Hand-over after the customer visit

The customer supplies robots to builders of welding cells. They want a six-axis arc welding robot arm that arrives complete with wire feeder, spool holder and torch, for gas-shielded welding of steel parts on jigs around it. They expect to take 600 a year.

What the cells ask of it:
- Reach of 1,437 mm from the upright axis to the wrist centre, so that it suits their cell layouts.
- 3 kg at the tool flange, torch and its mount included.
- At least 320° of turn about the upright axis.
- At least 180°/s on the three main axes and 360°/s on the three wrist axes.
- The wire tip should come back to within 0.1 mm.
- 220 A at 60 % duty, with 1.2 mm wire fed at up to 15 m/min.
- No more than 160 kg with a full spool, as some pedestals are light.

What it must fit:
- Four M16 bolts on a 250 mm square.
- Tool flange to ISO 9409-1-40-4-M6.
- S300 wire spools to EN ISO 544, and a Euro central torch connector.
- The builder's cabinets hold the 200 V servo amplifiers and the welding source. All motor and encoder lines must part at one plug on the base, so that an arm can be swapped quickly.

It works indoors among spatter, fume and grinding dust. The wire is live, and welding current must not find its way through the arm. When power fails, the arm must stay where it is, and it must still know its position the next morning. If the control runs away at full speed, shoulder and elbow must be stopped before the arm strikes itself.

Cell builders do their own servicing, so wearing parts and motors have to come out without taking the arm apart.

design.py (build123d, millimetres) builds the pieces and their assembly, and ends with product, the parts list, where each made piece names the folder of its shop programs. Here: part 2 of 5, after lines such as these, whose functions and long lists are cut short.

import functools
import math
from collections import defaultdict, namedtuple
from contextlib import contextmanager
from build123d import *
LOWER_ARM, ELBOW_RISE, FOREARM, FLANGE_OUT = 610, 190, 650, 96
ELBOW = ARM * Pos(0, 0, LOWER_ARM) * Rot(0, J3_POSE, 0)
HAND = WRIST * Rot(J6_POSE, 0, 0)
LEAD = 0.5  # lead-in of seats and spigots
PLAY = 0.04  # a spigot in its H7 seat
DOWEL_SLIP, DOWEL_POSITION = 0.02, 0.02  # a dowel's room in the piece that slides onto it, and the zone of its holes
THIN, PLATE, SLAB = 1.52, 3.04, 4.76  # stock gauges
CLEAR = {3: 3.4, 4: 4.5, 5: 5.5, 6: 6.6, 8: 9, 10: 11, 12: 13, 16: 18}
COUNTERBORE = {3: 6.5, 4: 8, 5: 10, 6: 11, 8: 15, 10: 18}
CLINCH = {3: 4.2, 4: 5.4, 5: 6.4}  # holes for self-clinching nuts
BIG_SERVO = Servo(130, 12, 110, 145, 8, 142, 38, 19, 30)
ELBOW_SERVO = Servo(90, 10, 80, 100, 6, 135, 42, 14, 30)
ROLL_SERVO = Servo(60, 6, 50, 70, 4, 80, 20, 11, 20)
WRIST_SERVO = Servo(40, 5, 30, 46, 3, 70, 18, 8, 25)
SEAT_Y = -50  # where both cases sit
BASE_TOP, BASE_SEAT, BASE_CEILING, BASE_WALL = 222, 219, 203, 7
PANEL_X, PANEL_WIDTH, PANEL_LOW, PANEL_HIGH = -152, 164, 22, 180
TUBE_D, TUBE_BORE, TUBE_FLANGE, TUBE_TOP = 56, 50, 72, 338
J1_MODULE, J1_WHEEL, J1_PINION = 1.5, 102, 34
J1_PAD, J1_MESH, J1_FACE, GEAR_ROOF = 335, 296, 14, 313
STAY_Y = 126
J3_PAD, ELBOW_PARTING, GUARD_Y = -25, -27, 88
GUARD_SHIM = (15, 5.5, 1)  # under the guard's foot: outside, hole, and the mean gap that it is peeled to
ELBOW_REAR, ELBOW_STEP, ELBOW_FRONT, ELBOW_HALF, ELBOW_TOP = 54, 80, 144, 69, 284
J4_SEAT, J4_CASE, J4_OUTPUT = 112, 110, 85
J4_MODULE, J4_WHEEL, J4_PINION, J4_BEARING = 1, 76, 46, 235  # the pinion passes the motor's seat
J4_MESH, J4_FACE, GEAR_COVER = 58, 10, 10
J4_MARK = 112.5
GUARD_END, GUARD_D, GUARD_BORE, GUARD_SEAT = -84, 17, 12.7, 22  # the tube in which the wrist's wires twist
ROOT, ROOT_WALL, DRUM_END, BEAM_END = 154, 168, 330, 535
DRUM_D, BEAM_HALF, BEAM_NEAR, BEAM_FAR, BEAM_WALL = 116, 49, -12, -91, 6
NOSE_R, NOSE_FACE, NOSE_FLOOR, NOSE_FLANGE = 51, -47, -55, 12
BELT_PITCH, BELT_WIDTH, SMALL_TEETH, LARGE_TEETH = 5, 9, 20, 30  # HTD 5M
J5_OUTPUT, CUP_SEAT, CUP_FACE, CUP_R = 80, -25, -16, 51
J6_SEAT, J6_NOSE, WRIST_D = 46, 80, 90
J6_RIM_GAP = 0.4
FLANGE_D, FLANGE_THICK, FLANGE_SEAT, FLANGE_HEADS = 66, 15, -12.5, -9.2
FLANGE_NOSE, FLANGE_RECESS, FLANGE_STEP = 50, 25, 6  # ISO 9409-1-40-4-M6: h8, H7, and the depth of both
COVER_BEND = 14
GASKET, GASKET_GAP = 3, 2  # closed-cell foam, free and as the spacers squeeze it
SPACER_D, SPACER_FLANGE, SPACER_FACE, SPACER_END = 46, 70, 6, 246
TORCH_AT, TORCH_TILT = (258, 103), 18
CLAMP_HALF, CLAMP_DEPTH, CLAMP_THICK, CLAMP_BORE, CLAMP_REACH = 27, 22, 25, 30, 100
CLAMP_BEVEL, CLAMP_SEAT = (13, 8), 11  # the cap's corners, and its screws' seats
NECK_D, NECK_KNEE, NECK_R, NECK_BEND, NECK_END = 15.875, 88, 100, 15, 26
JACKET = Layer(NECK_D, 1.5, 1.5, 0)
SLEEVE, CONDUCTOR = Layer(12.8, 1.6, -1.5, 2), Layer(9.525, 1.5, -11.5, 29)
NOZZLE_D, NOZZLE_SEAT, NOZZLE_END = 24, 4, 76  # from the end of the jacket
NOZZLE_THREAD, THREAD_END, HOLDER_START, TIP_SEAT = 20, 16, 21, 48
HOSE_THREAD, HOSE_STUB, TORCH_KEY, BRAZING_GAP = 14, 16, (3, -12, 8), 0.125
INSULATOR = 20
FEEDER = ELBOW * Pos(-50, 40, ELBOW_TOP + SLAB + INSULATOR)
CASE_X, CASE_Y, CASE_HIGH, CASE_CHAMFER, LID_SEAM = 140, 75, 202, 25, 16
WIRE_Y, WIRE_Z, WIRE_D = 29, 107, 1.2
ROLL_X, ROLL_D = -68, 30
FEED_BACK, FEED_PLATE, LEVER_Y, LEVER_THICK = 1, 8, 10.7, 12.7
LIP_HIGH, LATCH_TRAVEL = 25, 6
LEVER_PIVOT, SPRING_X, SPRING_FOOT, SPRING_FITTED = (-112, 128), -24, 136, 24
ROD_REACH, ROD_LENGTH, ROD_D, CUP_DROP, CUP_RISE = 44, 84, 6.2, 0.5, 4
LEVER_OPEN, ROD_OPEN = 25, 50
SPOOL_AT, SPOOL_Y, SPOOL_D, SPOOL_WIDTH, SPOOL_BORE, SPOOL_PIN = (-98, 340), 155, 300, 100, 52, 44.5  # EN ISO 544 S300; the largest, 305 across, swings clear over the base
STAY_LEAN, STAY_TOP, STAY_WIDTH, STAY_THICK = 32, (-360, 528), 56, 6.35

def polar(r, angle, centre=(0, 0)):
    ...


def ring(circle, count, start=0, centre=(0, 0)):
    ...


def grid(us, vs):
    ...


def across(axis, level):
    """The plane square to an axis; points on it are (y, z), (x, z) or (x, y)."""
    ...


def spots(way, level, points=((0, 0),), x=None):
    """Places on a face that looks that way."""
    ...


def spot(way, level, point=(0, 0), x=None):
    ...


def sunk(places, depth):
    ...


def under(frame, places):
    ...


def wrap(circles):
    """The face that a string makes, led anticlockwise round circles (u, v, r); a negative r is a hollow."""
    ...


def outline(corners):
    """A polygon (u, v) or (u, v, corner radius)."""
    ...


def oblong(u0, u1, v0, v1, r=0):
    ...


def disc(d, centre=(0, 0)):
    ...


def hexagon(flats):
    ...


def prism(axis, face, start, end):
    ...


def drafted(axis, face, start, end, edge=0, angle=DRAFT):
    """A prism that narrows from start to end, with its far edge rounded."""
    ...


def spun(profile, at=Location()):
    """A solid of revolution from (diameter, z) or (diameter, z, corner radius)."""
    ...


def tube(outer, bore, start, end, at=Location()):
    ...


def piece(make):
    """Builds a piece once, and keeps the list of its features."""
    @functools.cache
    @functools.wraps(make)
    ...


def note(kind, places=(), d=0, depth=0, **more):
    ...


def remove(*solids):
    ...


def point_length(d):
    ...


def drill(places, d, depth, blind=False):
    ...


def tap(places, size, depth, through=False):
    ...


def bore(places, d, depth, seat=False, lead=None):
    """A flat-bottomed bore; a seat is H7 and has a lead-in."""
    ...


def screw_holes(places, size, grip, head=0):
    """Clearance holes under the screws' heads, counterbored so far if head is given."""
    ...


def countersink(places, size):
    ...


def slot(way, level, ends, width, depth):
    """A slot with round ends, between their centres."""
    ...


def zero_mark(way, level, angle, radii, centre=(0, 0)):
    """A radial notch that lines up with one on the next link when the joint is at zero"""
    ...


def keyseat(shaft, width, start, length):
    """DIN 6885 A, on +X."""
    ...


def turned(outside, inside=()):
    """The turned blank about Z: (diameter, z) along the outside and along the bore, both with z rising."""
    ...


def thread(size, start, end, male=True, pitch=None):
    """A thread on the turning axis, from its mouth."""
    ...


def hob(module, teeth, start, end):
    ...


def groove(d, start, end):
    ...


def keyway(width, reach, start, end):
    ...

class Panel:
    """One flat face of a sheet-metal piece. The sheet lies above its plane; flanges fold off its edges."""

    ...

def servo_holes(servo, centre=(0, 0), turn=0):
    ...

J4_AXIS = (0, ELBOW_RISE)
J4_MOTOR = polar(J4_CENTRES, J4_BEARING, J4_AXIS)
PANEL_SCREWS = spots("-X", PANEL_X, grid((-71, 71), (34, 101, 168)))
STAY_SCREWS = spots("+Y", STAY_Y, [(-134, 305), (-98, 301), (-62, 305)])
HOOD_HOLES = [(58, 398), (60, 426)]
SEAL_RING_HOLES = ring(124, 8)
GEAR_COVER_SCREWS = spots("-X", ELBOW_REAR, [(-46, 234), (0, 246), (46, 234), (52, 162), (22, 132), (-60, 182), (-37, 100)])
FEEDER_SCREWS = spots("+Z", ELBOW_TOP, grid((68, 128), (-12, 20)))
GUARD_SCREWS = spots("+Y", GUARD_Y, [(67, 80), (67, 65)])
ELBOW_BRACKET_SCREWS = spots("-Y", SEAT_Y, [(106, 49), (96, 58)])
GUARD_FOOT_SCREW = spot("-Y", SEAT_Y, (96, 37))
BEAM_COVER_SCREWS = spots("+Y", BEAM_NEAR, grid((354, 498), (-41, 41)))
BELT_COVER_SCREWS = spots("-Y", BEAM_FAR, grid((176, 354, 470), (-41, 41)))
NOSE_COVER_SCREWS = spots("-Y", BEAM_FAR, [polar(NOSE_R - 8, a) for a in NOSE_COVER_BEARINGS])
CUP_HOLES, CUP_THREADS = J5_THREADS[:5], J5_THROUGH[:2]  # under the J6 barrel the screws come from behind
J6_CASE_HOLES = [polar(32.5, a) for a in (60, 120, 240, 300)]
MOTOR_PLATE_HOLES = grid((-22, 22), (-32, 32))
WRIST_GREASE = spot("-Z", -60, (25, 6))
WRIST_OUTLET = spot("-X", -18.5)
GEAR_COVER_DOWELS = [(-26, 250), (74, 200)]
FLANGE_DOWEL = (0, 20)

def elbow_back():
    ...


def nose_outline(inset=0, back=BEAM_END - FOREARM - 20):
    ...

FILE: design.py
@functools.cache
def wrist_body():
    with BuildPart() as body:
        add(spun([(0, NOSE_FACE + 1), (2 * CUP_R, NOSE_FACE + 1), (2 * CUP_R, CUP_SEAT - 3, 6), (2 * CUP_R - 18, CUP_FACE, 6), (0, CUP_FACE + 3)], spot("+Y", 0)))
        add(spun([(0, -20), (38, -18, 10), (46, 4, 10), (WRIST_D - 2, 22, 8), (WRIST_D, J6_SEAT), (0, J6_SEAT)], spot("+X", 0, x="-Y")))
        add(drafted("Z", oblong(4, 70, -14, 28, 18), 0, -60, 8))  # grease chamber
        add(drafted("Z", oblong(-20, -5, CUP_FACE - 6, CUP_FACE + 9, 5), 0, 39, 3))  # rib from the barrel to between the cup's screws
        remove(prism("X", oblong(-80, 80, -80, 80), J6_SEAT, 80))
    return body.part


@piece
def make_wrist_housing():
    with BuildPart() as wrist:
        add(wrist_body())
        bore(spots("-Y", NOSE_FACE + 1), J5_OUTPUT, CUP_SEAT - NOSE_FACE - 1, seat=True)
        bore(spots("-Y", CUP_SEAT), 16, 5, seat=True)  # for a 688 bearing
        drill(spots("-Y", CUP_SEAT + 5), 14.5, 12)
        screw_holes(spots("+Y", CUP_FACE - 3, CUP_HOLES), 4, CUP_FACE - 3 - CUP_SEAT, head=6)
        tap(spots("-Y", CUP_SEAT, CUP_THREADS), 4, 9)
        zero_mark("-Y", NOSE_FACE + 1, 90, (CUP_R - 6, CUP_R + 1))
        bore(spots("+X", J6_SEAT), 38, 5, seat=True)
        bore(spots("+X", J6_SEAT - 5), 30, J6_SEAT + 7)  # room of the mitre gears
        drill(spots("+X", J6_SEAT - 5, [(-15.5, 0)]), 5, J6_SEAT - 5, blind=True)  # way of the key to the gear's set screw
        tap(spots("+X", J6_SEAT, J6_CASE_HOLES), 4, 11)
        tap([WRIST_GREASE], 8, 10)
        drill([WRIST_GREASE], 6.8, 48)
        bore(sunk([WRIST_OUTLET], -2), 14, 2)
        tap([WRIST_OUTLET], 8, 7, through=True)
    return wrist.part


# ================================================================ gears, shafts and tubes
J1_WHEEL_HOLES, J4_WHEEL_HOLES, PULLEY_HOLES, J6_OUTPUT_HOLES = ring(83, 6), ring(42, 4), ring(23.5, 3), ring(18, 6)
SPACER_HOLES = ring(58, 8, 22.5)
BASE_LIP, CROSS_JOURNAL = 4, 7.99
MITRE_KEY, PULLEY_KEY = (2, 12.5, 6), (2, 71, 12)  # width, start from the wrist centre, length
J4_TUBE, J4_TUBE_SEAT = 25, 26.05


@piece
def make_j1_cable_tube():
    """z = 0 under the flange, which the reducer's carrier clamps"""
    d, top = TUBE_D - PLAY, TUBE_TOP - BASE_SEAT + BASE_LIP
    with BuildPart() as part:
        turned([(d - 1, -11), (d, -10.5), (d, 0), (TUBE_FLANGE, 0), (TUBE_FLANGE, BASE_LIP), (d, BASE_LIP), (d, top - 3), (d - 2, top)],
               [(TUBE_BORE + 3, -11), (TUBE_BORE, -9), (TUBE_BORE, top - 2), (TUBE_BORE + 2, top)])
    return part.part


def gear_blank(module, teeth, face, hole):
    d = module * (teeth + 2)
    turned([(d - 1, 0), (d, LEAD), (d, face - LEAD), (d - 1, face)], [(hole + 1, 0), (hole, LEAD), (hole, face - LEAD), (hole + 1, face)])


@piece
def make_j1_centre_gear():
    with BuildPart() as part:
        gear_blank(J1_MODULE, J1_WHEEL, J1_FACE, 68)
        screw_holes(spots("+Z", J1_FACE - 5.5, J1_WHEEL_HOLES), 5, J1_FACE - 5.5, head=5.5)
        hob(J1_MODULE, J1_WHEEL, 0, J1_FACE)
    return part.part


@piece
def make_j1_pinion():
    """z = 0 at the motor's flange"""
    d, hole, end = J1_MODULE * (J1_PINION + 2), BIG_SERVO.shaft, J1_PAD - J1_MESH + 1
    start, seat = end - J1_FACE - 2, BIG_SERVO.shaft_length + 1
    with BuildPart() as part:
        turned([(33, 6), (34, 6.5), (34, start), (d - 1, start), (d, start + LEAD), (d, end - LEAD), (d - 1, end)],
               [(hole + 1, 6), (hole, 6.5), (hole, seat), (27, seat), (27, end)])
        keyway(6, hole / 2 + 2.8, 6, end)
        hob(J1_MODULE, J1_PINION, start, end)
    return part.part


@piece
def make_j4_gear():
    with BuildPart() as part:
        gear_blank(J4_MODULE, J4_WHEEL, J4_FACE, 32)
        screw_holes(spots("+Z", J4_FACE - 3.5, J4_WHEEL_HOLES), 3, J4_FACE - 3.5, head=3.5)
        hob(J4_MODULE, J4_WHEEL, 0, J4_FACE)
    return part.part


@piece
def make_j4_pinion():
    """z = 0 at the motor's flange"""
    d, hole, start = J4_MODULE * (J4_PINION + 2), ROLL_SERVO.shaft, J4_MESH - ELBOW_REAR + GEAR_COVER
    end, seat = start + J4_FACE, ROLL_SERVO.shaft_length + 1
    with BuildPart() as part:
        turned([(23, 6), (24, 6.5), (24, start), (d - 1, start), (d, start + LEAD), (d, end - LEAD), (d - 1, end)],
               [(hole + 1, 6), (hole, 6.5), (hole, seat), (18, seat), (18, end)])
        keyway(4, hole / 2 + 1.8, 6, end)
        hob(J4_MODULE, J4_PINION, start, end)
    return part.part


@piece
def make_j4_cable_tube():
    """z = 0 at the gear cover, into which it is pressed"""
    end = ROOT + 7.5 - ELBOW_REAR + GEAR_COVER
    with BuildPart() as part:
        turned([(29, -3), (30, -2.5), (30, 0), (J4_TUBE_SEAT, 0), (J4_TUBE_SEAT, GEAR_COVER - 1), (J4_TUBE, GEAR_COVER - 0.4), (J4_TUBE, end - 2), (J4_TUBE - 1, end)], [(GUARD_SEAT + 1, -3), (GUARD_SEAT, -2.5), (GUARD_SEAT, 9), (20, 9), (20, end - 0.5), (21, end)])
    return part.part


@piece
def make_j4_guard_tube():
    """Carries the cable tube on behind the elbow, and is pressed into it; z = 0 at the gear cover"""
    start, seat = GUARD_END - ELBOW_REAR + GEAR_COVER, GUARD_SEAT + 0.04
    with BuildPart() as part:
        turned([(GUARD_D - 1, start), (GUARD_D, start + LEAD), (GUARD_D, -12), (seat, -8), (seat, 8.5), (seat - 1, 9)], [(GUARD_BORE, start), (GUARD_BORE, 5), (19, 9)])
    return part.part


@piece
def make_j4_seal_ring():
    with BuildPart() as part:
        turned([(J4_CASE - 1, -1.5), (J4_CASE - PLAY, -1), (J4_CASE - PLAY, 0), (136, 0), (136, 7), (134, 8)], [(101, -1.5), (100, -1), (100, 5), (J4_OUTPUT + 3, 5), (J4_OUTPUT + 3, 8)])
        screw_holes(spots("+Z", 3.5, SEAL_RING_HOLES), 4, 3.5, head=4.5)
        zero_mark("+Z", 8, J4_MARK, (52, 69))
    return part.part


@piece
def make_j4_gear_cover():
    back = ELBOW_REAR - GEAR_COVER
    with BuildPart() as part:
        add(prism("X", elbow_back(), back, ELBOW_REAR))
        bore(spots("-X", back, [J4_MOTOR]), ROLL_SERVO.spigot, GEAR_COVER + 0.5, seat=True)
        bore(spots("-X", back, [J4_AXIS]), 26, GEAR_COVER + 0.5, seat=True)
        bore(spots("+X", ELBOW_REAR, GEAR_COVER_DOWELS), 5 + DOWEL_SLIP, 6.3, seat=True)
        screw_holes(sunk(GEAR_COVER_SCREWS, -GEAR_COVER), 5, GEAR_COVER)
        tap(spots("-X", back, servo_holes(ROLL_SERVO, J4_MOTOR)), ROLL_SERVO.screw, GEAR_COVER, through=True)
        tap(spots("-X", back, [COVER_CLIP_SCREW]), 5, GEAR_COVER, through=True)
    return part.part


PULLEY_SET = spot("-X", -10, (0, -10.2))  # holds the pulley endwise; the key carries the torque


def pulley_diameter(teeth):
    return round(teeth * BELT_PITCH / math.pi - 1.14, 2)


GROOVE_DEPTH, GROOVE_R, GROOVE_TIP, GROOVE_FLARE = 2.16, 1.6, 0.5, 6  # HTD 5M


def groove_side(teeth):
    """One side of a groove on +X: the centres of floor and tip, and where floor, flank and tip end."""
    rim = pulley_diameter(teeth) / 2
    floor = (rim - GROOVE_DEPTH + GROOVE_R, 0)
    along, beside = polar(floor[0], -GROOVE_FLARE)
    flank = math.sqrt((rim - GROOVE_TIP) ** 2 - (beside + GROOVE_R + GROOVE_TIP) ** 2) - along
    low = polar(GROOVE_R, 90 + GROOVE_FLARE, floor)
    high = polar(flank, GROOVE_FLARE, low)
    tip = polar(GROOVE_TIP, 90 + GROOVE_FLARE, high)
    return floor, tip, low, high, tuple(v * rim / (rim - GROOVE_TIP) for v in tip)


def belt_grooves(teeth, start, end):
    """A round floor, flared flanks, and tips rounded for the roots of the belt's teeth"""
    note("grooves", teeth=teeth, start=start, end=end)
    floor, tip, low, high, land = groove_side(teeth)
    out = (land[0] + 1, land[1])
    side = [Edge.make_three_point_arc(polar(GROOVE_R, 180, floor), polar(GROOVE_R, 135, floor), low), Edge.make_line(low, high),
            Edge.make_three_point_arc(high, polar(GROOVE_TIP, -45, tip), land), Edge.make_line(land, out), Edge.make_line(out, (out[0], 0))]
    gap = prism("Z", Face(Wire(side + [edge.mirror(Plane.XZ) for edge in side])), start, end)
    remove(*(Rot(0, 0, 360 * k / teeth) * gap for k in range(teeth)))


@piece
def make_small_pulley():
    """z = 0 in the middle of the belt, the hub below"""
    d = pulley_diameter(SMALL_TEETH)
    with BuildPart() as part:
        turned([(19, -14), (20, -13.5), (20, -6.5), (36, -6.5), (36, -5), (d, -5), (d, 5), (22.07, 5), (22.07, 6.2), (21.4, 6.5)], [(9, -14), (8, -13.5), (8, 6), (9, 6.5)])
        belt_grooves(SMALL_TEETH, -5, 5)
        keyway(2, 5, -14, 6.5)
        tap([PULLEY_SET], 4, 7, through=True)
    return part.part


@piece
def make_pulley_flange():
    with BuildPart() as part:
        turned([(32, 5), (36, 5.4), (36, 6.5)], [(22.4, 5), (22, 5.2), (22, 6.5)])
    return part.part


@piece
def make_large_pulley():
    d = pulley_diameter(LARGE_TEETH)
    with BuildPart() as part:
        turned([(d - 0.6, -6), (d, -5.7), (d, 4.7), (d - 0.6, 5)], [(31, -6), (30, -5.5), (30, -3), (16.2, -3), (16.2, -2), (12, -2), (12, 5)])
        screw_holes(spots("+Z", 1.5, PULLEY_HOLES), 3, 4.5, head=3.5)
        belt_grooves(LARGE_TEETH, -6, 5)
    return part.part


@piece
def make_cross_shaft():
    """Takes the J6 drive through the J5 reducer; z = 0 at the wrist centre"""
    d = CROSS_JOURNAL
    with BuildPart() as part:
        turned([(7, 8), (d, 8.5), (d, -CUP_SEAT), (10.4, -CUP_SEAT), (10.4, 54), (d, 54), (d, 87.5), (7, 88)])
        for seat in (MITRE_KEY, PULLEY_KEY):
            keyseat(8, *seat)
    return part.part


@piece
def make_j6_housing():
    """Bears on the reducer's flange alone: its rim stays clear of the wrist."""
    rim = J6_SEAT + J6_RIM_GAP
    with BuildPart() as part:
        turned([(WRIST_D - 1, rim), (WRIST_D, rim + LEAD), (WRIST_D, rim + 5), (83, J6_SEAT + 13), (81, J6_NOSE - 3), (76, J6_NOSE)],
               [(73, rim), (72, rim + LEAD), (72, J6_SEAT + 7), (53, J6_SEAT + 7), (53, J6_NOSE)])
        screw_holes(spots("+Z", J6_NOSE - 8, J6_CASE_HOLES), 4, J6_NOSE - J6_SEAT - 15, head=8)
        zero_mark("+Z", J6_NOSE, 180, (31, 40))
    return part.part


@piece
def make_tool_flange():
    """ISO 9409-1-40-4-M6, with eight more threads for the torch spacer; z = 0 on its face."""
    back, nose, step = -FLANGE_THICK, FLANGE_NOSE - 0.02, -FLANGE_STEP
    with BuildPart() as part:
        turned([(FLANGE_D - 1, back), (FLANGE_D, back + LEAD), (FLANGE_D, step - LEAD), (FLANGE_D - 1, step), (nose, step), (nose, -LEAD), (nose - 1, 0)],
               [(32, back), (31, back + LEAD), (31, FLANGE_SEAT), (8, FLANGE_SEAT), (8, step), (FLANGE_RECESS, step), (FLANGE_RECESS, -LEAD), (FLANGE_RECESS + 1, 0)])
        screw_holes(spots("+Z", FLANGE_HEADS, J6_OUTPUT_HOLES), 3, FLANGE_HEADS - FLANGE_SEAT, head=step - FLANGE_HEADS)
        tap(spots("+Z", 0, ring(40, 4, 45)), 6, FLANGE_THICK, through=True)
        tap(spots("+Z", step, SPACER_HOLES), 4, step - back, through=True)
        zero_mark("+Z", step, 180, (FLANGE_D / 2 - 4, FLANGE_D / 2 + 1))
        bore(spots("+Z", 0, [FLANGE_DOWEL]), 6, FLANGE_THICK + 0.5, seat=True)
    return part.part


# ================================================================ torch
TOOL = HAND * spot("+X", FLANGE_OUT)
TORCH_ON_TOOL = Pos(0, TORCH_AT[1], TORCH_AT[0] - FLANGE_OUT) * Rot(TORCH_TILT, 0, 0)
TORCH = TOOL * TORCH_ON_TOOL
NECK_TIP = Pos(0, -NECK_R, NECK_KNEE) * Rot(NECK_BEND, 0, 0) * Pos(0, NECK_R, NECK_END)
SPACER_SCREWS = spots("+Z", SPACER_FACE, SPACER_HOLES)
TORCH_ARM_HOLES = grid((-7, 7), (0,))
TORCH_ARM_SCREWS = spots("+Y", -58, TORCH_ARM_HOLES)
CLAMP_SCREWS = spots("+Y", CLAMP_SEAT, grid((-20.5, 20.5), (0,)))
BUSH_DOWEL, BUSH_BACK, BUSH_FRONT = (0, 8), -CLAMP_THICK / 2 - 3, CLAMP_THICK / 2 + 1


@piece
def make_torch_spacer():
    end, rim, seat = SPACER_END - FLANGE_OUT, 1 - FLANGE_THICK, -FLANGE_STEP
    with BuildPart() as part:
        turned([(SPACER_FLANGE - 1, rim), (SPACER_FLANGE, rim + LEAD), (SPACER_FLANGE, SPACER_FACE - LEAD), (SPACER_FLANGE - 1, SPACER_FACE), (SPACER_D, SPACER_FACE), (SPACER_D, end - LEAD), (SPACER_D - 1, end)],
               [(FLANGE_D + 0.6, rim), (FLANGE_D + 0.6, seat), (FLANGE_NOSE + 1, seat), (FLANGE_NOSE, seat + LEAD), (FLANGE_NOSE, 0.3), (24, 0.3), (24, 74), (0, 74 + point_length(24)), (0, end)])
        screw_holes(spots("-Z", seat, SPACER_HOLES), 4, SPACER_FACE - seat)
        countersink(SPACER_SCREWS, 4)
        slot("-Z", 0.3, [(0, FLANGE_DOWEL[1] + s) for s in (-0.5, 0.5)], 6 + DOWEL_SLIP, 4)  # the spigot centres; the dowel only sets the angle
        remove(TORCH_ON_TOOL * prism("X", oblong(-CLAMP_REACH, 0, -CLAMP_THICK / 2, 60), -30, 30))
        tap(under(TORCH_ON_TOOL, sunk(TORCH_ARM_SCREWS, CLAMP_REACH - 58)), 6, 15)
    return part.part


def clamp_half(corners):
    return (outline(corners) - disc(CLAMP_BORE)).face()


def torch_arm_outline():
    side = [(CLAMP_HALF, -0.5, 1), (CLAMP_HALF, -CLAMP_DEPTH, 3), (16, -CLAMP_DEPTH, 6), (16, -CLAMP_REACH, 1)]
    return clamp_half(side + [(-u, v, r) for u, v, r in side[::-1]])


def torch_clamp_outline():
    side = [(CLAMP_HALF, 0.5, 1), (CLAMP_HALF, CLAMP_DEPTH - CLAMP_BEVEL[1], 2), (CLAMP_HALF - CLAMP_BEVEL[0], CLAMP_DEPTH, 2)]
    return clamp_half(side + [(-u, v, r) for u, v, r in side[::-1]])


@piece
def make_torch_arm():
    with BuildPart() as part:
        add(prism("Z", torch_arm_outline(), -CLAMP_THICK / 2, CLAMP_THICK / 2))
        bore(sunk(TORCH_ARM_SCREWS, -52), COUNTERBORE[6], 52)
        screw_holes(spots("-Y", -CLAMP_REACH, TORCH_ARM_HOLES), 6, CLAMP_REACH - 58)
        tap(sunk(CLAMP_SCREWS, CLAMP_SEAT + 0.5), 5, 15)
        bore(spots("+Y", 0.2 - CLAMP_BORE / 2, [BUSH_DOWEL]), 4, 7.2, seat=True, lead=0)
    return part.part


@piece
def make_torch_clamp():
    with BuildPart() as part:
        add(prism("Z", torch_clamp_outline(), -CLAMP_THICK / 2, CLAMP_THICK / 2))
        screw_holes(CLAMP_SCREWS, 5, CLAMP_SEAT - 0.5, head=CLAMP_DEPTH - CLAMP_SEAT)
    return part.part


@piece
def make_torch_bush():
    """Insulates the torch. Its slit lets the clamp grip body and jacket, and takes the body's key; a dowel clocks it in the arm"""
    half, hole = CLAMP_THICK / 2, NECK_D + 0.045
    with BuildPart() as part:
        turned([(35, BUSH_BACK), (36, BUSH_BACK + LEAD), (36, -half), (CLAMP_BORE, -half), (CLAMP_BORE, BUSH_FRONT - LEAD), (CLAMP_BORE - 1, BUSH_FRONT)],
               [(hole + 1, BUSH_BACK), (hole, BUSH_BACK + LEAD), (hole, BUSH_FRONT - LEAD), (hole + 1, BUSH_FRONT)])
        bore(spots("-Y", -CLAMP_BORE / 2, [BUSH_DOWEL]), 4, 3.5, seat=True, lead=0)
        slot("+X", 18, [(0, BUSH_BACK - 2), (0, BUSH_FRONT + 2)], TORCH_KEY[0] + 0.2, 10.5)
    return part.part


@piece
def make_torch_body():
    """Live, and wholly inside bush and hose nut; its end face is drawn against the nut's floor, and carries the current"""
    end, socket = BUSH_BACK - HOSE_STUB, CONDUCTOR.d + BRAZING_GAP
    with BuildPart() as part:
        turned([(HOSE_THREAD - 1.4, end), (HOSE_THREAD, end + 0.7), (HOSE_THREAD, BUSH_BACK + 1), (NECK_D, BUSH_BACK + 2), (NECK_D, SLEEVE.start)],
               [(6.5, end), (6.5, CONDUCTOR.start), (socket, CONDUCTOR.start), (socket, SLEEVE.start - LEAD), (socket + 1, SLEEVE.start)])
        thread(HOSE_THREAD, end, BUSH_BACK - 0.8, pitch=1)
        keyseat(NECK_D, *TORCH_KEY)
    return part.part


def neck_layer(layer):
    section = (disc(layer.d) - disc(layer.d - 2 * layer.wall)).face()
    add(prism("Z", section, layer.start, NECK_KNEE))
    add(Solid.revolve(Pos(0, 0, NECK_KNEE) * section, NECK_BEND, Axis((0, -NECK_R, NECK_KNEE), (1, 0, 0))))
    add(NECK_TIP * prism("Z", section, -NECK_END, layer.end))


@piece
def make_torch_neck():
    """The dead jacket of the swan neck."""
    with BuildPart() as part:
        neck_layer(JACKET)
    return part.part


@piece
def make_neck_sleeve():
    with BuildPart() as part:
        neck_layer(SLEEVE)
    return part.part


@piece
def make_neck_conductor():
    with BuildPart() as part:
        neck_layer(CONDUCTOR)
    return part.part


@piece
def make_neck_collar():
    """On the jacket; it lies against the bush, and so sets the torch's length."""
    z, socket = BUSH_FRONT, NECK_D + BRAZING_GAP
    with BuildPart() as part:
        turned([(27, z), (28, z + LEAD), (28, z + 5), (24, z + 7), (21, z + 7), (20, z + 11)], [(socket + 1, z), (socket, z + LEAD), (socket, z + 10.5), (socket + 1, z + 11)])
    return part.part


@piece
def make_nozzle_seat():
    """Carries the nozzle on the dead jacket; z = 0 at the jacket's end."""
    d, socket = NOZZLE_THREAD, NECK_D + BRAZING_GAP
    with BuildPart() as part:
        turned([(19, -10), (23, -6), (23, NOZZLE_SEAT), (d, NOZZLE_SEAT), (d, THREAD_END - 0.7), (d - 1.4, THREAD_END)], [(socket + 1, -10), (socket, -9.5), (socket, 0), (14, 0), (14, THREAD_END)])
        groove(d - 1.5, NOZZLE_SEAT, NOZZLE_SEAT + 2)
        thread(d, THREAD_END, NOZZLE_SEAT + 1.5, pitch=1)
    return part.part


@piece
def make_nozzle_insulator():
    """Centres the conductor in the nozzle seat"""
    with BuildPart() as part:
        add(spun([(9.65, SLEEVE.end), (13.9, SLEEVE.end), (13.9, THREAD_END), (18.6, THREAD_END), (18.6, HOLDER_START, 1), (9.65, HOLDER_START)]))
    return part.part


@piece
def make_tip_holder():
    """On the conductor, inside the nozzle; the gas passes round the liner to the ports"""
    socket, floor = CONDUCTOR.d + BRAZING_GAP, TIP_SEAT - 11
    with BuildPart() as part:
        turned([(12, HOLDER_START), (13, HOLDER_START + LEAD), (13, TIP_SEAT - 3), (11, TIP_SEAT)],
               [(socket + 1, HOLDER_START), (socket, HOLDER_START + LEAD), (socket, CONDUCTOR.end), (7, CONDUCTOR.end), (7, floor), (5, floor + point_length(2)), (5, TIP_SEAT)])
        tap(spots("+Z", TIP_SEAT), 6, 11, through=True)
        drill(spots("+X", 6.5, [(0, floor - 6), (0, floor - 2)]), 2.5, 13)  # gas ports
    return part.part


@piece
def make_gas_nozzle():
    d, start, end = NOZZLE_THREAD, NOZZLE_SEAT, NOZZLE_END
    with BuildPart() as part:
        turned([(NOZZLE_D - 0.6, start), (NOZZLE_D, start + 0.3), (NOZZLE_D, end - 24), (18, end)],
               [(d + 0.6, start), (d + 0.6, start + 2), (d, start + 2.3), (d, THREAD_END + 2), (d - 1, THREAD_END + 2), (d - 1, end - 26), (16, end - 12), (15, end - 12), (15, end)])
        thread(d, start, THREAD_END + 2, male=False, pitch=1)
    return part.part


# ================================================================ covers and brackets of sheet
CLIP_WALL, CLIP_FOOT = 2, 2
MAIN_BUNDLE, J1_CONDUIT, TRUNK, WRIST_BUNDLE, WELD_BUNDLE, WELD_LEAD = 14, 27, 11, 8, 24, 13.3
COVER_CLIP_SCREW = (76, 176)
Clip = namedtuple("Clip", "at size")


def clip_centre(clip):
    return clip.at * Pos(clip.size / 2 + CLIP_WALL + 6, 0, clip.size / 2 + CLIP_WALL)


BLADE_Y = 14
BOARD_AT, BOARD_SIZE = (-92, 96), (90, 60)
BOARD_HOLES = grid((-40, 40), (-25, 25))
BASE_BOARD = spot("+Y", BLADE_Y + PLATE + 8, BOARD_AT)
BASE_CLIP = Clip(spot("-Y", BLADE_Y, (-26, 84)) * Rot(0, 0, -40), MAIN_BUNDLE)
BLADE_SCREWS = spots("-X", PANEL_X - PLATE, grid((32,), (66, 100)))
SOCKET_AT, BATTERY_AT, EARTH_AT = (0, 146), (-26, 76), (52, 46)
SOCKET_HOLES, BATTERY_HOLES = grid((-51.5, 51.5), (-16, 16)), grid((-30, 30), (-34, 34))
UNIT_SCREWS = spots("-X", PANEL_X - PLATE, [(at[0] + u, at[1] + v) for at, holes in ((SOCKET_AT, SOCKET_HOLES), (BATTERY_AT, BATTERY_HOLES)) for u, v in holes])
HOOD_TOP, HOOD_NEAR, HOOD_LOW, HOOD_SHELF = 514, 13, 374, 45
HOOD_CLIP = Clip(spot("-Y", HOOD_NEAR - 2, (-21.5, 444)), J1_CONDUIT)
HANGER_SCREWS = spots("+Z", HOOD_TOP, grid((-10, 24), (-4,)))
SHELF = Pos(0, SEAT_Y - 2 * PLATE, HOOD_LOW) * Rot(-HOOD_SHELF, 0, 0)
SHELF_CLIP = Clip(SHELF * spot("-Y", PLATE, (-16, -26)), TRUNK)

TAB_Z = 84
TAB_CLIP = Clip(spot("-Z", TAB_Z - PLATE, (125, -66)) * Rot(0, 0, 125), TRUNK)
TAB_WELD_CLIP = Clip(spot("+Z", TAB_Z, (134, -77), "-X"), WELD_BUNDLE)


@piece
def make_connector_plate():
    with BuildPart() as part:
        plate = Panel(across("X", PANEL_X - PLATE), oblong(-PANEL_WIDTH / 2, PANEL_WIDTH / 2, PANEL_LOW, PANEL_HIGH, 8), PLATE)
        plate.pierce(CLEAR[5], PANEL_SCREWS + BLADE_SCREWS)
        plate.cut(Pos(*SOCKET_AT) * oblong(-41, 41, -17.5, 17.5, 2), Pos(*BATTERY_AT) * oblong(-22, 22, -22, 22, 4))
        plate.pierce(CLINCH[4], UNIT_SCREWS)
        tap(spots("-X", PANEL_X - PLATE, [EARTH_AT]), 6, PLATE, through=True)
    return part.part


@piece
def make_base_bracket():
    """Carries the encoder board and the first clamp of the harness"""
    foot = PANEL_X + 2 * PLATE
    with BuildPart() as part:
        blade = Panel(across("Y", BLADE_Y + PLATE), outline([(foot, 56), (-12, 56, 6), (-12, 100, 6), (-44, 128, 6), (-138, 128, 3), (-138, 110, 3), (foot, 110)]), PLATE)
        blade.flange((foot, 56), (foot, 110), -90, outline([(0, 0), (54, 0), (54, 24, 5), (0, 24, 5)])).pierce(CLINCH[5], BLADE_SCREWS)
        blade.pierce(CLINCH[5], [BASE_CLIP.at])
        tap(sunk(under(BASE_BOARD, spots("+Z", 0, BOARD_HOLES)), 8), 3, PLATE, through=True)
    return part.part


@piece
def make_cable_hood():
    """Guards the harness where it leaves the J1 tube, and holds it ahead of the J2 loop."""
    top, span = HOOD_TOP - 2 * PLATE, HOOD_NEAR - 2 - SEAT_Y
    with BuildPart() as part:
        wall = Panel(across("Y", SEAT_Y), outline([(-50, HOOD_LOW + 4, 4), (-34, HOOD_LOW + 4), (-34, HOOD_LOW), (24, HOOD_LOW), (24, HOOD_LOW + 4), (36, HOOD_LOW + 4), (67, HOOD_LOW + 16, 5), (67, top - 8, 4), (36, top - 8), (36, top), (-90, top), (-90, top - 30, 6), (-50, top - 60, 6)]), PLATE)
        wall.cut(oblong(-26, 26, HOOD_LOW + 14, top - 14, 10))
        tap(spots("-Y", SEAT_Y - PLATE, HOOD_HOLES), 5, PLATE, through=True)
        wall.flange((24, HOOD_LOW), (-34, HOOD_LOW), HOOD_SHELF, outline([(0, 0), (58, 0), (58, 40, 6), (0, 40, 6)])).pierce(CLINCH[5], [SHELF_CLIP.at])
        roof = wall.flange((-90, top), (36, top), -90, outline([(0, 0), (126, 0), (126, span, 3), (68, span, 5), (44, 16, 10), (0, 16, 4)]))
        roof.pierce(CLEAR[5], HANGER_SCREWS)
    return part.part


@piece
def make_cable_hanger():
    """Hangs from the hood, and holds the harness on the J1 axis"""
    top = HOOD_TOP - 3 * PLATE
    with BuildPart() as part:
        leg = Panel(across("Y", HOOD_NEAR - 2 + PLATE), outline([(-30, top), (-30, 430, 5), (36, 430, 5), (36, top)]), PLATE)
        leg.cut(oblong(24, 29, 444, 456, 2))  # for a cable tie
        leg.flange((-30, top), (36, top), 90, outline([(0, 0), (66, 0), (66, 20, 4), (0, 20, 4)])).pierce(CLINCH[5], HANGER_SCREWS)
        leg.pierce(CLINCH[5], [HOOD_CLIP.at])
    return part.part


@piece
def make_elbow_guard():
    high, low, edge = (139, 50), (97, -33), ELBOW_SERVO.square / 2 + 7.5
    with BuildPart() as part:
        side = Panel(across("Y", GUARD_Y + PLATE), outline([low, high, (78, 50, 3), (78, 89, 5), (56, 89, 5), (50, 66, 4), (4, 66, 3), (4, 50, 2), (edge + 2, 50), (edge + 2, 47), (edge, 47), (edge, -33)]), PLATE)
        side.pierce(CLEAR[5], GUARD_SCREWS).holes(4, [(44, 58), (64, 32)])
        side.flange((edge, -33), (edge, 47), -90, outline([(0, 0), (80, 0), (80, 17, 2), (0, 17, 2)]))
        length, reach = math.dist(high, low), GUARD_Y - ELBOW_PARTING - GUARD_SHIM[2] - 3 * PLATE
        front = side.flange(high, low, 90, outline([(0, 0), (length, 0), (length, reach, 3), (0, reach, 3)]))
        front.flange((22, reach), (52, reach), 90, outline([(0, 0), (30, 0), (20, 41, 6), (0, 41, 6)])).pierce(CLINCH[5], [GUARD_FOOT_SCREW])
    return part.part


@piece
def make_elbow_bracket():
    """Holds both cable loops in front of J3"""
    top = TAB_Z - 2 * PLATE
    with BuildPart() as part:
        plate = Panel(across("Y", SEAT_Y), outline([(93, 25, 3), (142, 62, 5), (142, top), (100, top), (100, top - 8), (78, 57, 4)]), PLATE)
        plate.pierce(CLEAR[5], [*ELBOW_BRACKET_SCREWS, GUARD_FOOT_SCREW])
        plate.flange((100, top), (142, top), 90, outline([(0, 0), (42, 0), (42, 29, 3), (0, 29, 3)])).pierce(CLINCH[5], [TAB_CLIP.at, TAB_WELD_CLIP.at])
    return part.part


COVER_SPACER = (8, 4.3, GASKET_GAP)


def forearm_layer(level, thickness, hole):
    """A sheet along the beam that turns up over the drum's end, its outside so far off the casting."""
    half, bend, rise = BEAM_HALF - 0.5, DRUM_END + COVER_BEND, BEAM_NEAR + COVER_BEND
    side = Panel(across("Y", BEAM_NEAR + level), outline([(bend, -half), (BEAM_END - 8, -half, 6), (BEAM_END - 8, half, 6), (bend, half)]), thickness)
    side.pierce(hole, BEAM_COVER_SCREWS)
    side.flange((bend, -half), (bend, half), -90, (disc(DRUM_D - 1, (half, -rise)) & oblong(0, 2 * half, 0, 80)).face(), COVER_BEND - level)


def belt_layer(level, thickness, hole):
    return Panel(across("Y", BEAM_FAR - level + thickness), nose_outline(1, ROOT - FOREARM), thickness).pierce(hole, NOSE_COVER_SCREWS + under(Pos(-FOREARM, 0, 0), BELT_COVER_SCREWS))


@piece
def make_forearm_cover():
    with BuildPart() as part:
        forearm_layer(GASKET_GAP + PLATE, PLATE, CLEAR[4])
    return part.part


@piece
def make_forearm_gasket():
    with BuildPart() as part:
        forearm_layer(GASKET_GAP, GASKET, COVER_SPACER[0])
    return part.part


@piece
def make_belt_cover():
    with BuildPart() as part:
        belt_layer(GASKET_GAP + PLATE, PLATE, CLEAR[4])
    return part.part


@piece
def make_belt_gasket():
    with BuildPart() as part:
        belt_layer(GASKET_GAP, GASKET, COVER_SPACER[0]).cut(wrap([(ROOT + 40 - FOREARM, 0, 26), (0, 0, 26)]))
    return part.part


@piece
def make_motor_plate():
    """Slides on its slots to tension the belt"""
    with BuildPart() as part:
        plate = Panel(Plane.XY, oblong(-31, 31, -39, 39, 5), PLATE)
        plate.cut(disc(WRIST_SERVO.spigot + 0.4), *(wrap([(u - 1.5, v, CLEAR[4] / 2), (u + 1.5, v, CLEAR[4] / 2)]) for u, v in MOTOR_PLATE_HOLES))
        tap(spots("+Z", PLATE, servo_holes(WRIST_SERVO)), WRIST_SERVO.screw, PLATE, through=True)
    return part.part


# ================================================================ wire feeder
FEEDER_FEET = grid((-84, 66), (-48, 48))
PARTITION_X, PARTITION_HOLES, FEED_PLATE_HOLES = (-126, 48), grid((-110, 32), (12, 26)), grid((-112, -39, 34), (38,))
STEM_D, GUIDE_D, LEAD_Z = 14, 6, 83  # the Euro socket's stem and guide tube, and the welding lead under them
CLEAT_X, CLEAT_Z, CLEAT_CAP, CLEAT_HOLES = (22, 46), (72, 118), 14, grid((28, 40), (95,))
POST_AT = (-35.5, WIRE_Z)
INLETS = {"gas": (-52, 30), "control": (-20, 30), "weld": (40, 30)}
Gland = namedtuple("Gland", "size lead flats nut")
GLANDS = {"control": Gland(16, 7.8, 19, 22), "weld": Gland(25, WELD_LEAD + 0.1, 29, 32)}  # as tightened; M25 takes 11 to 17
EURO_HOLES, FRONT_SCREW = ring(58, 3, 90), (-25, 12)
ROLL_AT, PRESSURE_AT = (ROLL_X, WIRE_Z - ROLL_D / 2), (ROLL_X, WIRE_Z + ROLL_D / 2)
FEED_MOTOR_HOLES = ring(50, 3, 30)
FEED_FACE = FEED_BACK + FEED_PLATE
SPRING_AT = (SPRING_X, LEVER_Y + LEVER_THICK / 2)
ROD_PIVOT = (SPRING_X, SPRING_FOOT - ROD_REACH)
STOP_PINS = [polar(12.5, 90 + LEVER_OPEN, polar(20, LEVER_OPEN, LEVER_PIVOT)), polar(ROD_D / 2 + 2.5, -ROD_OPEN, polar(14, 90 - ROD_OPEN, ROD_PIVOT))]
FEEDER_BOARD, FEEDER_BOARD_SIZE, FEEDER_BOARD_HOLES = Pos(22, -26, 10), (64, 40), grid((-27, 27), (-15, 15))
VALVE_AT, VALVE_HOLES = (-120, INLETS["gas"][0]), grid((-9, 9), (0,))
HINGE_X, HINGE_Z, LEAF, LEAF_HOLES = (-80, 80), CASE_HIGH + 2, 2, grid((-13, 13), (-10, 10))
STANDOFFS = [FEEDER_BOARD * Pos(u, v, -10) for u, v in FEEDER_BOARD_HOLES]
LATCH_AT = (0, 47)


@piece
def make_feeder_bracket():
    with BuildPart() as part:
        plate = Panel(across("Z", ELBOW_TOP), outline([(ELBOW_FRONT, -26, 6), (ELBOW_FRONT, 34, 6), (54, 102, 10), (-155, 102, 10), (-155, -26, 10)]), SLAB)
        plate.pierce(CLEAR[8], FEEDER_SCREWS).pierce(CLEAR[6], under(ELBOW.inverse() * FEEDER, spots("+Z", 0, FEEDER_FEET)))
    return part.part


def hinge_screws(side):
    return spots("+Z", CASE_HIGH, [(x + u, LID_SEAM + v) for x in HINGE_X for u, v in LEAF_HOLES if v * side > 0])


def case_end(inset):
    """The outline of the feeder's ends, as (y, z)."""
    y, z, c = CASE_Y - inset, CASE_HIGH - inset, CASE_CHAMFER - inset * (2 - math.sqrt(2))
    return [(y, 2 * THIN), (y, z - c, 2), (y - c, z, 2), (c - y, z, 2), (-y, z - c, 2), (-y, 2 * THIN)]


SETBACK = 2 * THIN * math.tan(math.radians(22.5))
CASE_SIDE, CASE_SLOPE = CASE_HIGH - CASE_CHAMFER - SETBACK, CASE_CHAMFER * math.sqrt(2) - 2 * SETBACK


@piece
def make_feeder_case():
    x, y, b = CASE_X - 2 * THIN, CASE_Y - 2 * THIN, 2 * THIN
    with BuildPart() as part:
        floor = Panel(Plane.XY, outline([(s * u, v) for s in (1, -1) for u, v in [(x - 2, -y), (x - 2, 2 - y), (x, 2 - y), (x, y - 2)][::s]]), THIN)
        floor.holes(CLEAR[6], FEEDER_FEET).holes(CLEAR[4], [(VALVE_AT[0] + u, VALVE_AT[1] + v) for u, v in VALVE_HOLES] + PARTITION_HOLES).pierce(CLINCH[3], STANDOFFS)
        ends = {}
        for s in (1, -1):
            flat = lambda p, s=s: (y - 2 - s * p[0], p[1] - b, *p[2:])
            ends[s] = floor.flange((s * x, s * (y - 2)), (s * x, s * (2 - y)), 90, outline([flat(p) for p in case_end(THIN + 0.7)])), flat
        (front, on_front), (rear, on_rear) = ends[1], ends[-1]
        front.holes(40, [on_front((WIRE_Y, WIRE_Z))]).holes(CLEAR[3], [on_front((WIRE_Y + u, WIRE_Z + v)) for u, v in EURO_HOLES])
        front.holes(CLINCH[4], [on_front(FRONT_SCREW)])
        rear.holes(CLEAR[12], [on_rear((WIRE_Y, WIRE_Z))])
        for name, at in INLETS.items():
            rear.holes(GLANDS[name].size + 0.5 if name in GLANDS else CLEAR[12], [on_rear(at)])
        side = floor.flange((x - 2, -y), (2 - x, -y), 90, oblong(-b - 2, 2 * CASE_X - b - 2, 0, CASE_SIDE - b))
        slope = side.flange((-b - 2, CASE_SIDE - b), (2 * CASE_X - b - 2, CASE_SIDE - b), 45, oblong(0, 2 * CASE_X, 0, CASE_SLOPE))
        slope.flange((0, CASE_SLOPE), (2 * CASE_X, CASE_SLOPE), 45, oblong(0, 2 * CASE_X, 0, CASE_Y - CASE_CHAMFER - SETBACK + LID_SEAM - 2)).pierce(CLINCH[3], hinge_screws(-1))
        floor.flange((4 - x, y - 2), (x - 4, y - 2), 90, outline([(0, 0), (2 * x - 8, 0), (2 * x - 8, LIP_HIGH - b, 4), (0, LIP_HIGH - b, 4)]))  # lip for the latch
    return part.part


@piece
def make_case_angle():
    """Spot welded into the case's corners, along Y"""
    b, half, leg = 2 * THIN, 28, 14
    with BuildPart() as part:
        foot = Panel(Plane.XY, outline([(b, -half), (b + leg, -half, 3), (b + leg, half, 3), (b, half)]), THIN)
        foot.flange((b, -half), (b, half), 90, outline([(0, 0), (2 * half, 0), (2 * half, leg, 3), (0, leg, 3)]))
    return part.part


@piece
def make_feeder_lid():
    front, length, reach = CASE_X - 1, 2 * CASE_X - 1, CASE_Y - LID_SEAM - 2 - 2 * THIN
    low = WIRE_Z + 28
    with BuildPart() as part:
        side = Panel(across("Y", CASE_Y), outline([(-CASE_X, 0, 3), (front - 2, 0, 3), (front - 2, low), (front, low), (front, CASE_SIDE - 3), (front - 2, CASE_SIDE - 3), (front - 2, CASE_SIDE), (-CASE_X, CASE_SIDE)]), THIN)
        side.cut(Pos(*LATCH_AT) * oblong(-12, 12, -20, 20, 1))
        slope = side.flange((-CASE_X, CASE_SIDE), (front - 2, CASE_SIDE), 45, oblong(0, length - 2, 0, CASE_SLOPE))
        slope.flange((0, CASE_SLOPE), (length - 2, CASE_SLOPE), 45, oblong(0, length - 2, 0, CASE_Y - CASE_CHAMFER - SETBACK - LID_SEAM - 2)).pierce(CLINCH[3], hinge_screws(1))
        crown = CASE_SIDE - 3 - CASE_HIGH
        side.flange((front, CASE_SIDE - 3), (front, low), 90, outline([(-6, 0), (CASE_SIDE - 3 - low, 0), (CASE_SIDE - 3 - low, 16, 2), (CASE_SIDE - 14 - low, 36, 20), (CASE_SIDE - 12 - low, reach, 2), (crown, reach, 2), (crown, CASE_CHAMFER - 3, 2)]))
    return part.part


@piece
def make_feeder_partition():
    foot, (rear, front) = THIN + 2 * PLATE, PARTITION_X
    with BuildPart() as part:
        wall = Panel(across("Y", FEED_BACK), outline([(rear, foot), (front, foot), (front, 48, 5), (rear, 48, 5)]), PLATE).holes(CLINCH[5], FEED_PLATE_HOLES)
        wall.flange((front, foot), (rear, foot), -90, outline([(0, 0), (front - rear, 0), (front - rear, 30, 3), (0, 30, 3)])).pierce(CLINCH[4], spots("-Z", 0, PARTITION_HOLES))
    return part.part


def feed_plate_outline():
    (rear, front), low = PARTITION_X, LIP_HIGH + 3
    return outline([(rear, low, 6), (front, low, 6), (front, SPRING_FOOT - 16, 6), (0, SPRING_FOOT - 16, 30), (ROLL_X - 20, SPRING_FOOT + 22, 6), (rear, SPRING_FOOT + 22, 6)])


@piece
def make_feed_plate():
    """Carries all that the live wire touches, and insulates it from the case"""
    with BuildPart() as part:
        add(prism("Y", feed_plate_outline(), FEED_BACK, FEED_FACE))
        bore(spots("+Y", FEED_FACE, [ROLL_AT]), 22, FEED_PLATE + 0.5, seat=True)
        screw_holes(spots("+Y", FEED_FACE, [*((ROLL_AT[0] + u, ROLL_AT[1] + v) for u, v in FEED_MOTOR_HOLES), LEVER_PIVOT, *FEED_PLATE_HOLES, *CLEAT_HOLES]), 5, FEED_PLATE)
        tap(spots("+Y", FEED_FACE, [ROD_PIVOT]), 5, FEED_PLATE, through=True)
        bore(spots("+Y", FEED_FACE, STOP_PINS), 5, FEED_PLATE + 0.5, seat=True)
        bore(spots("+Y", FEED_FACE, [POST_AT]), 7, FEED_PLATE + 0.5, seat=True)
    return part.part


def cleat_outline(back):
    """Half of the cleat, from its back to just short of the wire's plane."""
    split = WIRE_Y + math.copysign(0.5, back - WIRE_Y)
    return (oblong(back, split, *CLEAT_Z, 1) - disc(STEM_D, (WIRE_Y, WIRE_Z)) - disc(WELD_LEAD, (WIRE_Y, LEAD_Z))).face()


@piece
def make_cleat_saddle():
    """Holds the Euro socket's stem and the welding lead on the feed plate; its screws stand out as studs for the cap"""
    with BuildPart() as part:
        add(prism("X", cleat_outline(FEED_FACE), *CLEAT_X))
        tap(spots("-Y", FEED_FACE, CLEAT_HOLES), 5, WIRE_Y - 0.5 - FEED_FACE, through=True)
    return part.part


@piece
def make_cleat_cap():
    with BuildPart() as part:
        add(prism("X", cleat_outline(WIRE_Y + CLEAT_CAP), *CLEAT_X))
        screw_holes(spots("+Y", WIRE_Y + CLEAT_CAP, CLEAT_HOLES), 5, CLEAT_CAP)
    return part.part


@piece
def make_guide_post():
    """Keeps the guide tube's mouth in line with the rolls; z = 0 on the feed plate"""
    eye, foot = WIRE_Y - FEED_FACE, LEAD - FEED_PLATE
    with BuildPart() as part:
        turned([(6, foot), (7.06, foot + LEAD), (7.06, 0), (10, 0), (10, eye + 5.5), (9, eye + 6)])
        drill(spots("+X", 5, [(0, eye)]), GUIDE_D + 0.1, 10)
    return part.part


@piece
def make_socket_doubler():
    """Spot welded behind the case's front; it leads the torch cable's pull to the floor and the corner angles"""
    low, edge, top = 4 * THIN, CASE_Y - 5, CASE_HIGH - 20
    with BuildPart() as part:
        plate = Panel(across("X", CASE_X - THIN - PLATE), outline([(-12, low, 3), (edge, low, 3), (edge, top - 12, 3), (edge - 12, top, 3), (-40, top, 3), (-55, 140, 3), (-55, 74, 3)]), PLATE)
        plate.holes(40, [(WIRE_Y, WIRE_Z)]).holes(CLEAR[3], [(WIRE_Y + u, WIRE_Z + v) for u, v in EURO_HOLES])
    return part.part


VEE_ANGLE, VEE_TIP, VEE_DEPTH = 40, 0.5, 1.4  # the wire lies on the flanks, and stands 0.3 proud


@piece
def make_drive_roll():
    """z = 0 in the wire's groove"""
    with BuildPart() as part:
        turned([(ROLL_D - 1, -5), (ROLL_D, -4.5), (ROLL_D, 4.5), (ROLL_D - 1, 5)], [(11, -5), (10, -4.5), (10, 4.5), (11, 5)])
        mouth = VEE_TIP / 2 + VEE_DEPTH * math.tan(math.radians(VEE_ANGLE / 2))
        remove(spun([(ROLL_D, -mouth), (ROLL_D, mouth), (ROLL_D - 2 * VEE_DEPTH, VEE_TIP / 2), (ROLL_D - 2 * VEE_DEPTH, -VEE_TIP / 2)]))
        keyway(3, 6.4, -5, 5)
    return part.part


def lever_outline():
    """The cup passes over centre on the flat before the sloping nose; a finger lifts the lever by its hook."""
    (px, pz), x, z = LEVER_PIVOT, SPRING_X, SPRING_FOOT
    nose = [(x + 13, z - 12, 2), (x + 13, z - 5, 2), (x + 7, z, 4)]
    hook = [(x - 26, z, 4), (x - 26, z + 16, 4), (x - 14, z + 16, 2), (x - 14, z + 22, 2), (x - 34, z + 22, 4), (x - 34, pz + 10, 4)]
    return outline([(px - 10, pz - 10, 8), (ROLL_X, PRESSURE_AT[1] - 11, 12), *nose, *hook, (px - 10, pz + 10, 8)])


@piece
def make_pressure_lever():
    with BuildPart() as part:
        Panel(across("Y", LEVER_Y + LEVER_THICK), lever_outline(), LEVER_THICK)
        slot("+Z", SPRING_FOOT, [(SPRING_X + 0.1, SPRING_AT[1]), (SPRING_X + 17, SPRING_AT[1])], ROD_D + 0.2, 16)
        bore(spots("+Y", LEVER_Y + LEVER_THICK, [LEVER_PIVOT]), 10, LEVER_THICK + 0.5, seat=True)
        tap(spots("+Y", LEVER_Y + LEVER_THICK, [PRESSURE_AT]), 6, LEVER_THICK, through=True)
    return part.part


BUSH_COLLAR, BUSH_LENGTH = 1.2, 14.5


@piece
def make_lever_bush():
    with BuildPart() as part:
        turned([(20, 0), (20, BUSH_COLLAR), (9.95, BUSH_COLLAR), (9.95, BUSH_LENGTH - 0.3), (9.3, BUSH_LENGTH)], [(5.2, 0), (5.2, BUSH_LENGTH)])
    return part.part


@piece
def make_roll_axle():
    """z = 0 on the lever's face"""
    step = round(WIRE_Y - 4.5 - LEVER_Y - LEVER_THICK, 2)
    with BuildPart() as part:
        turned([(14, 0), (14, step), (9.97, step), (9.97, step + 8.5), (9.4, step + 8.8)], [(6.2, 0), (6.2, step + 8.8)])
    return part.part


SPRING_D, SPRING_WIRE, CUP_BASE, NUT_COLLAR = 16, 2.2, 4, 6.5


@piece
def make_pressure_spring():
    with BuildPart() as part:
        add(tube(SPRING_D, SPRING_D - 2 * SPRING_WIRE, 0, SPRING_FITTED))
    return part.part


@piece
def make_spring_cup():
    """Slides on the tension rod, and presses on the lever's fork"""
    top = CUP_BASE + SPRING_FITTED - NUT_COLLAR - CUP_RISE
    with BuildPart() as part:
        turned([(SPRING_D - 1, 0), (SPRING_D, LEAD), (SPRING_D, CUP_BASE), (11, CUP_BASE), (11, top - LEAD), (10, top)], [(5.1, 0), (5.1, top)])
    return part.part


@piece
def make_tension_rod():
    """Swings out of the lever's fork; its shoulder then holds the cup. z = 0 on its pivot"""
    shoulder = ROD_REACH - CUP_DROP
    with BuildPart() as part:
        turned([(14, -7), (15, -6.5), (15, 6), (ROD_D, 9), (ROD_D, shoulder), (5, shoulder), (5, ROD_LENGTH - LEAD), (4, ROD_LENGTH)])
        thread(5, ROD_LENGTH, ROD_LENGTH - 24)
        drill(spots("+Y", 7.5), 6.1, 15)
    return part.part


GUIDE_HEAD, GUIDE_NOSE, INLET_NOSE = 20, 56, 27
TAIL_LENGTH, TAIL_TIP = 140, 12


def guide_blank(nose, hole):
    """An insulating bulkhead for the live wire; z = 0 on the wall, and the conduit's M8 nipple screws into the head."""
    start = nose[-1][1]
    turned([*nose, (12, start + 1), (12, 0), (18, 0), (18, GUIDE_HEAD - 3), (15, GUIDE_HEAD)], [*hole, (6, GUIDE_HEAD)])
    thread(12, start, -1.4, pitch=1)
    tap(spots("+Z", GUIDE_HEAD), 8, 16)


@piece
def make_wire_guide():
    with BuildPart() as part:
        guide_blank([(6, -GUIDE_NOSE), (9, 8 - GUIDE_NOSE), (9, -18), (10, -18)], [(3, -GUIDE_NOSE), (3, -40), (6, -40 + point_length(3))])
    return part.part


@piece
def make_wire_inlet():
    with BuildPart() as part:
        guide_blank([(10, -INLET_NOSE)], [(8, -INLET_NOSE), (6, 1 - INLET_NOSE)])
    return part.part


# ================================================================ spool holder
SPOOL = spot("+Y", SPOOL_Y, SPOOL_AT)
STAY_HEAD = Pos(STAY_TOP[0], 0, STAY_TOP[1]) * Rot(0, -STAY_LEAN, 0)
STAY_GUIDE = STAY_HEAD * Pos(0, 246, 0)
HUB_D, HUB_THREAD = 50.2, 48  # EN ISO 544: a spool's bore is 50.5 to 53
HUB_FLANGE, HUB_STEP, AXLE_END, STUD_END = 8, 66, 86, 116
BRAKE_D, BRAKE_WIRE, BRAKE_FITTED = 30, 3.2, 26
BRAKE_SEAT = HUB_STEP + 3


@piece
def make_spool_stay():
    a, b = ((p.X, p.Z) for p in ((STAY_HEAD * Pos(s * STAY_WIDTH / 2, 0, -2.5 * STAY_THICK)).position for s in (-1, 1)))
    down = lambda p, length: (*polar(length, STAY_LEAN - 90, p), 30)
    with BuildPart() as part:
        arm = Panel(across("Y", STAY_Y + STAY_THICK), outline([a, down(a, 250), (-46, 288, 8), (-46, 362, 16), down(b, 198), b]), STAY_THICK)
        arm.pierce(CLEAR[8], STAY_SCREWS).holes(CLEAR[10], [SPOOL_AT])
        arm.flange(a, b, -90, outline([(0, 0), (STAY_WIDTH, 0), (STAY_WIDTH, 126, 6), (0, 126, 6)]), 1.5 * STAY_THICK).pierce(CLEAR[12], [STAY_GUIDE])
    return part.part


@piece
def make_spool_axle():
    start, shoulder = round(STAY_Y + STAY_THICK - SPOOL_Y, 2), -HUB_FLANGE - 2
    with BuildPart() as part:
        turned([(35, start), (36, start + LEAD), (36, shoulder), (19.9, shoulder), (19.9, AXLE_END - 1), (18, AXLE_END), (10, AXLE_END), (10, STUD_END - 1), (8, STUD_END)])
        tap(spots("-Z", start), 10, 20)
        thread(10, STUD_END, AXLE_END + 3)
    return part.part


@piece
def make_spool_hub():
    end = SPOOL_WIDTH + 16
    with BuildPart() as part:
        turned([(104, -HUB_FLANGE), (106, 1 - HUB_FLANGE), (106, -1), (104, 0), (HUB_D, 0), (HUB_D, SPOOL_WIDTH - 19), (HUB_THREAD, SPOOL_WIDTH - 17), (HUB_THREAD, end - 2), (HUB_THREAD - 4, end)],
               [(21, -HUB_FLANGE), (20, LEAD - HUB_FLANGE), (20, HUB_STEP), (39, HUB_STEP), (39, end)])
        thread(HUB_THREAD, end, SPOOL_WIDTH - 13, pitch=2)
        bore(spots("+Z", 0, [(SPOOL_PIN, 0)]), 8, HUB_FLANGE + 0.5, seat=True)
    return part.part


@piece
def make_hub_nut():
    with BuildPart() as part:
        turned([(78, 0), (80, 1), (80, 6), (70, 8), (70, 20), (66, 22)], [(HUB_THREAD + 2, 0), (HUB_THREAD, 1), (HUB_THREAD, 21), (HUB_THREAD + 2, 22)])
        thread(HUB_THREAD, 0, 22, male=False, pitch=2)
        bore(spots("+Z", 22, ring(76, 8)), 12, 14)  # finger grips
    return part.part


@piece
def make_spring_guide():
    """Slides on the axle; its nut sets the brake spring, up to 5 looser than drawn, and its sleeve keeps that from being crushed"""
    end = 0.4 - BRAKE_FITTED
    with BuildPart() as part:
        turned([(22.4, end), (23, end + 0.3), (23, 0), (34, 0), (34, 2.5), (33, 3)], [(20.6, end), (20, end + 0.3), (20, 0), (CLEAR[10], 0), (CLEAR[10], 3)])
    return part.part


@piece
def make_brake_spring():
    with BuildPart() as part:
        add(tube(BRAKE_D, BRAKE_D - 2 * BRAKE_WIRE, 0, BRAKE_FITTED))
    return part.part


# ================================================================ standard parts
HEAD = {3: (5.5, 2.5), 4: (7, 3), 5: (8.5, 4), 6: (10, 5), 8: (13, 6), 10: (16, 8)}  # ISO 4762: head, key


@piece
def make_screw(size, length):
    head, key = HEAD[size]
    tip = min(0.12 * size, 0.6)
    with BuildPart() as part:
        add(spun([(0, -length), (size - 2 * tip, -length), (size, tip - length), (size, 0), (head, 0), (head, 0.9 * size), (head - 0.18 * size, size), (0, size)]))
        remove(prism("Z", hexagon(key), 0.45 * size, size))
    return part.part


@piece
def make_set_screw(size, length):
    with BuildPart() as part:
        add(spun([(0, -length), (0.76 * size, -length), (size, 0.12 * size - length), (size, 0), (0, 0)]))
        remove(prism("Z", hexagon(size / 2), -0.49 * size, 0))
    return part.part


@piece
def make_insulator():
    with BuildPart() as part:
        add(spun([(0, 0), (22, 0), (26, 5), (26, INSULATOR - 5), (22, INSULATOR), (0, INSULATOR)]))
        tap(spots("-Z", 0) + spots("+Z", INSULATOR), 6, 8, through=True)
    return part.part


@piece
def make_washer(outer, hole, thickness):
    with BuildPart() as part:
        add(tube(outer, hole, 0, thickness))
    return part.part


@piece
def make_curved_washer(outer, hole, gauge, height):
    """A spring washer, bowed to that height."""
    half = outer / 2
    under_side, top = ([(-half, lift), (0, height - gauge + lift), (half, lift)] for lift in (0, gauge))
    bow = Wire([Edge.make_three_point_arc(*under_side), Edge.make_three_point_arc(*top), *(Edge.make_line(under_side[k], top[k]) for k in (0, 2))])
    with BuildPart() as part:
        add(prism("Y", Face(bow), -half, half))
        add(tube(outer - 0.1, hole, 0, height), mode=Mode.INTERSECT)
    return part.part


@piece
def make_nut(size, flats, height):
    with BuildPart() as part:
        add(prism("Z", hexagon(flats), 0, height))
        add(spun([(size, 0), (flats, 0), (1.16 * flats, 0.06 * flats), (1.16 * flats, height - 0.06 * flats), (flats, height), (size, height)]), mode=Mode.INTERSECT)
    return part.part


@piece
def make_hexagon_screw(size, length, flats, height):
    """Threaded up to the head."""
    with BuildPart() as part:
        add(make_nut(size, flats, height))
        add(spun([(0, -length), (0.76 * size, -length), (size, 0.12 * size - length), (size, height), (0, height)]))
    return part.part
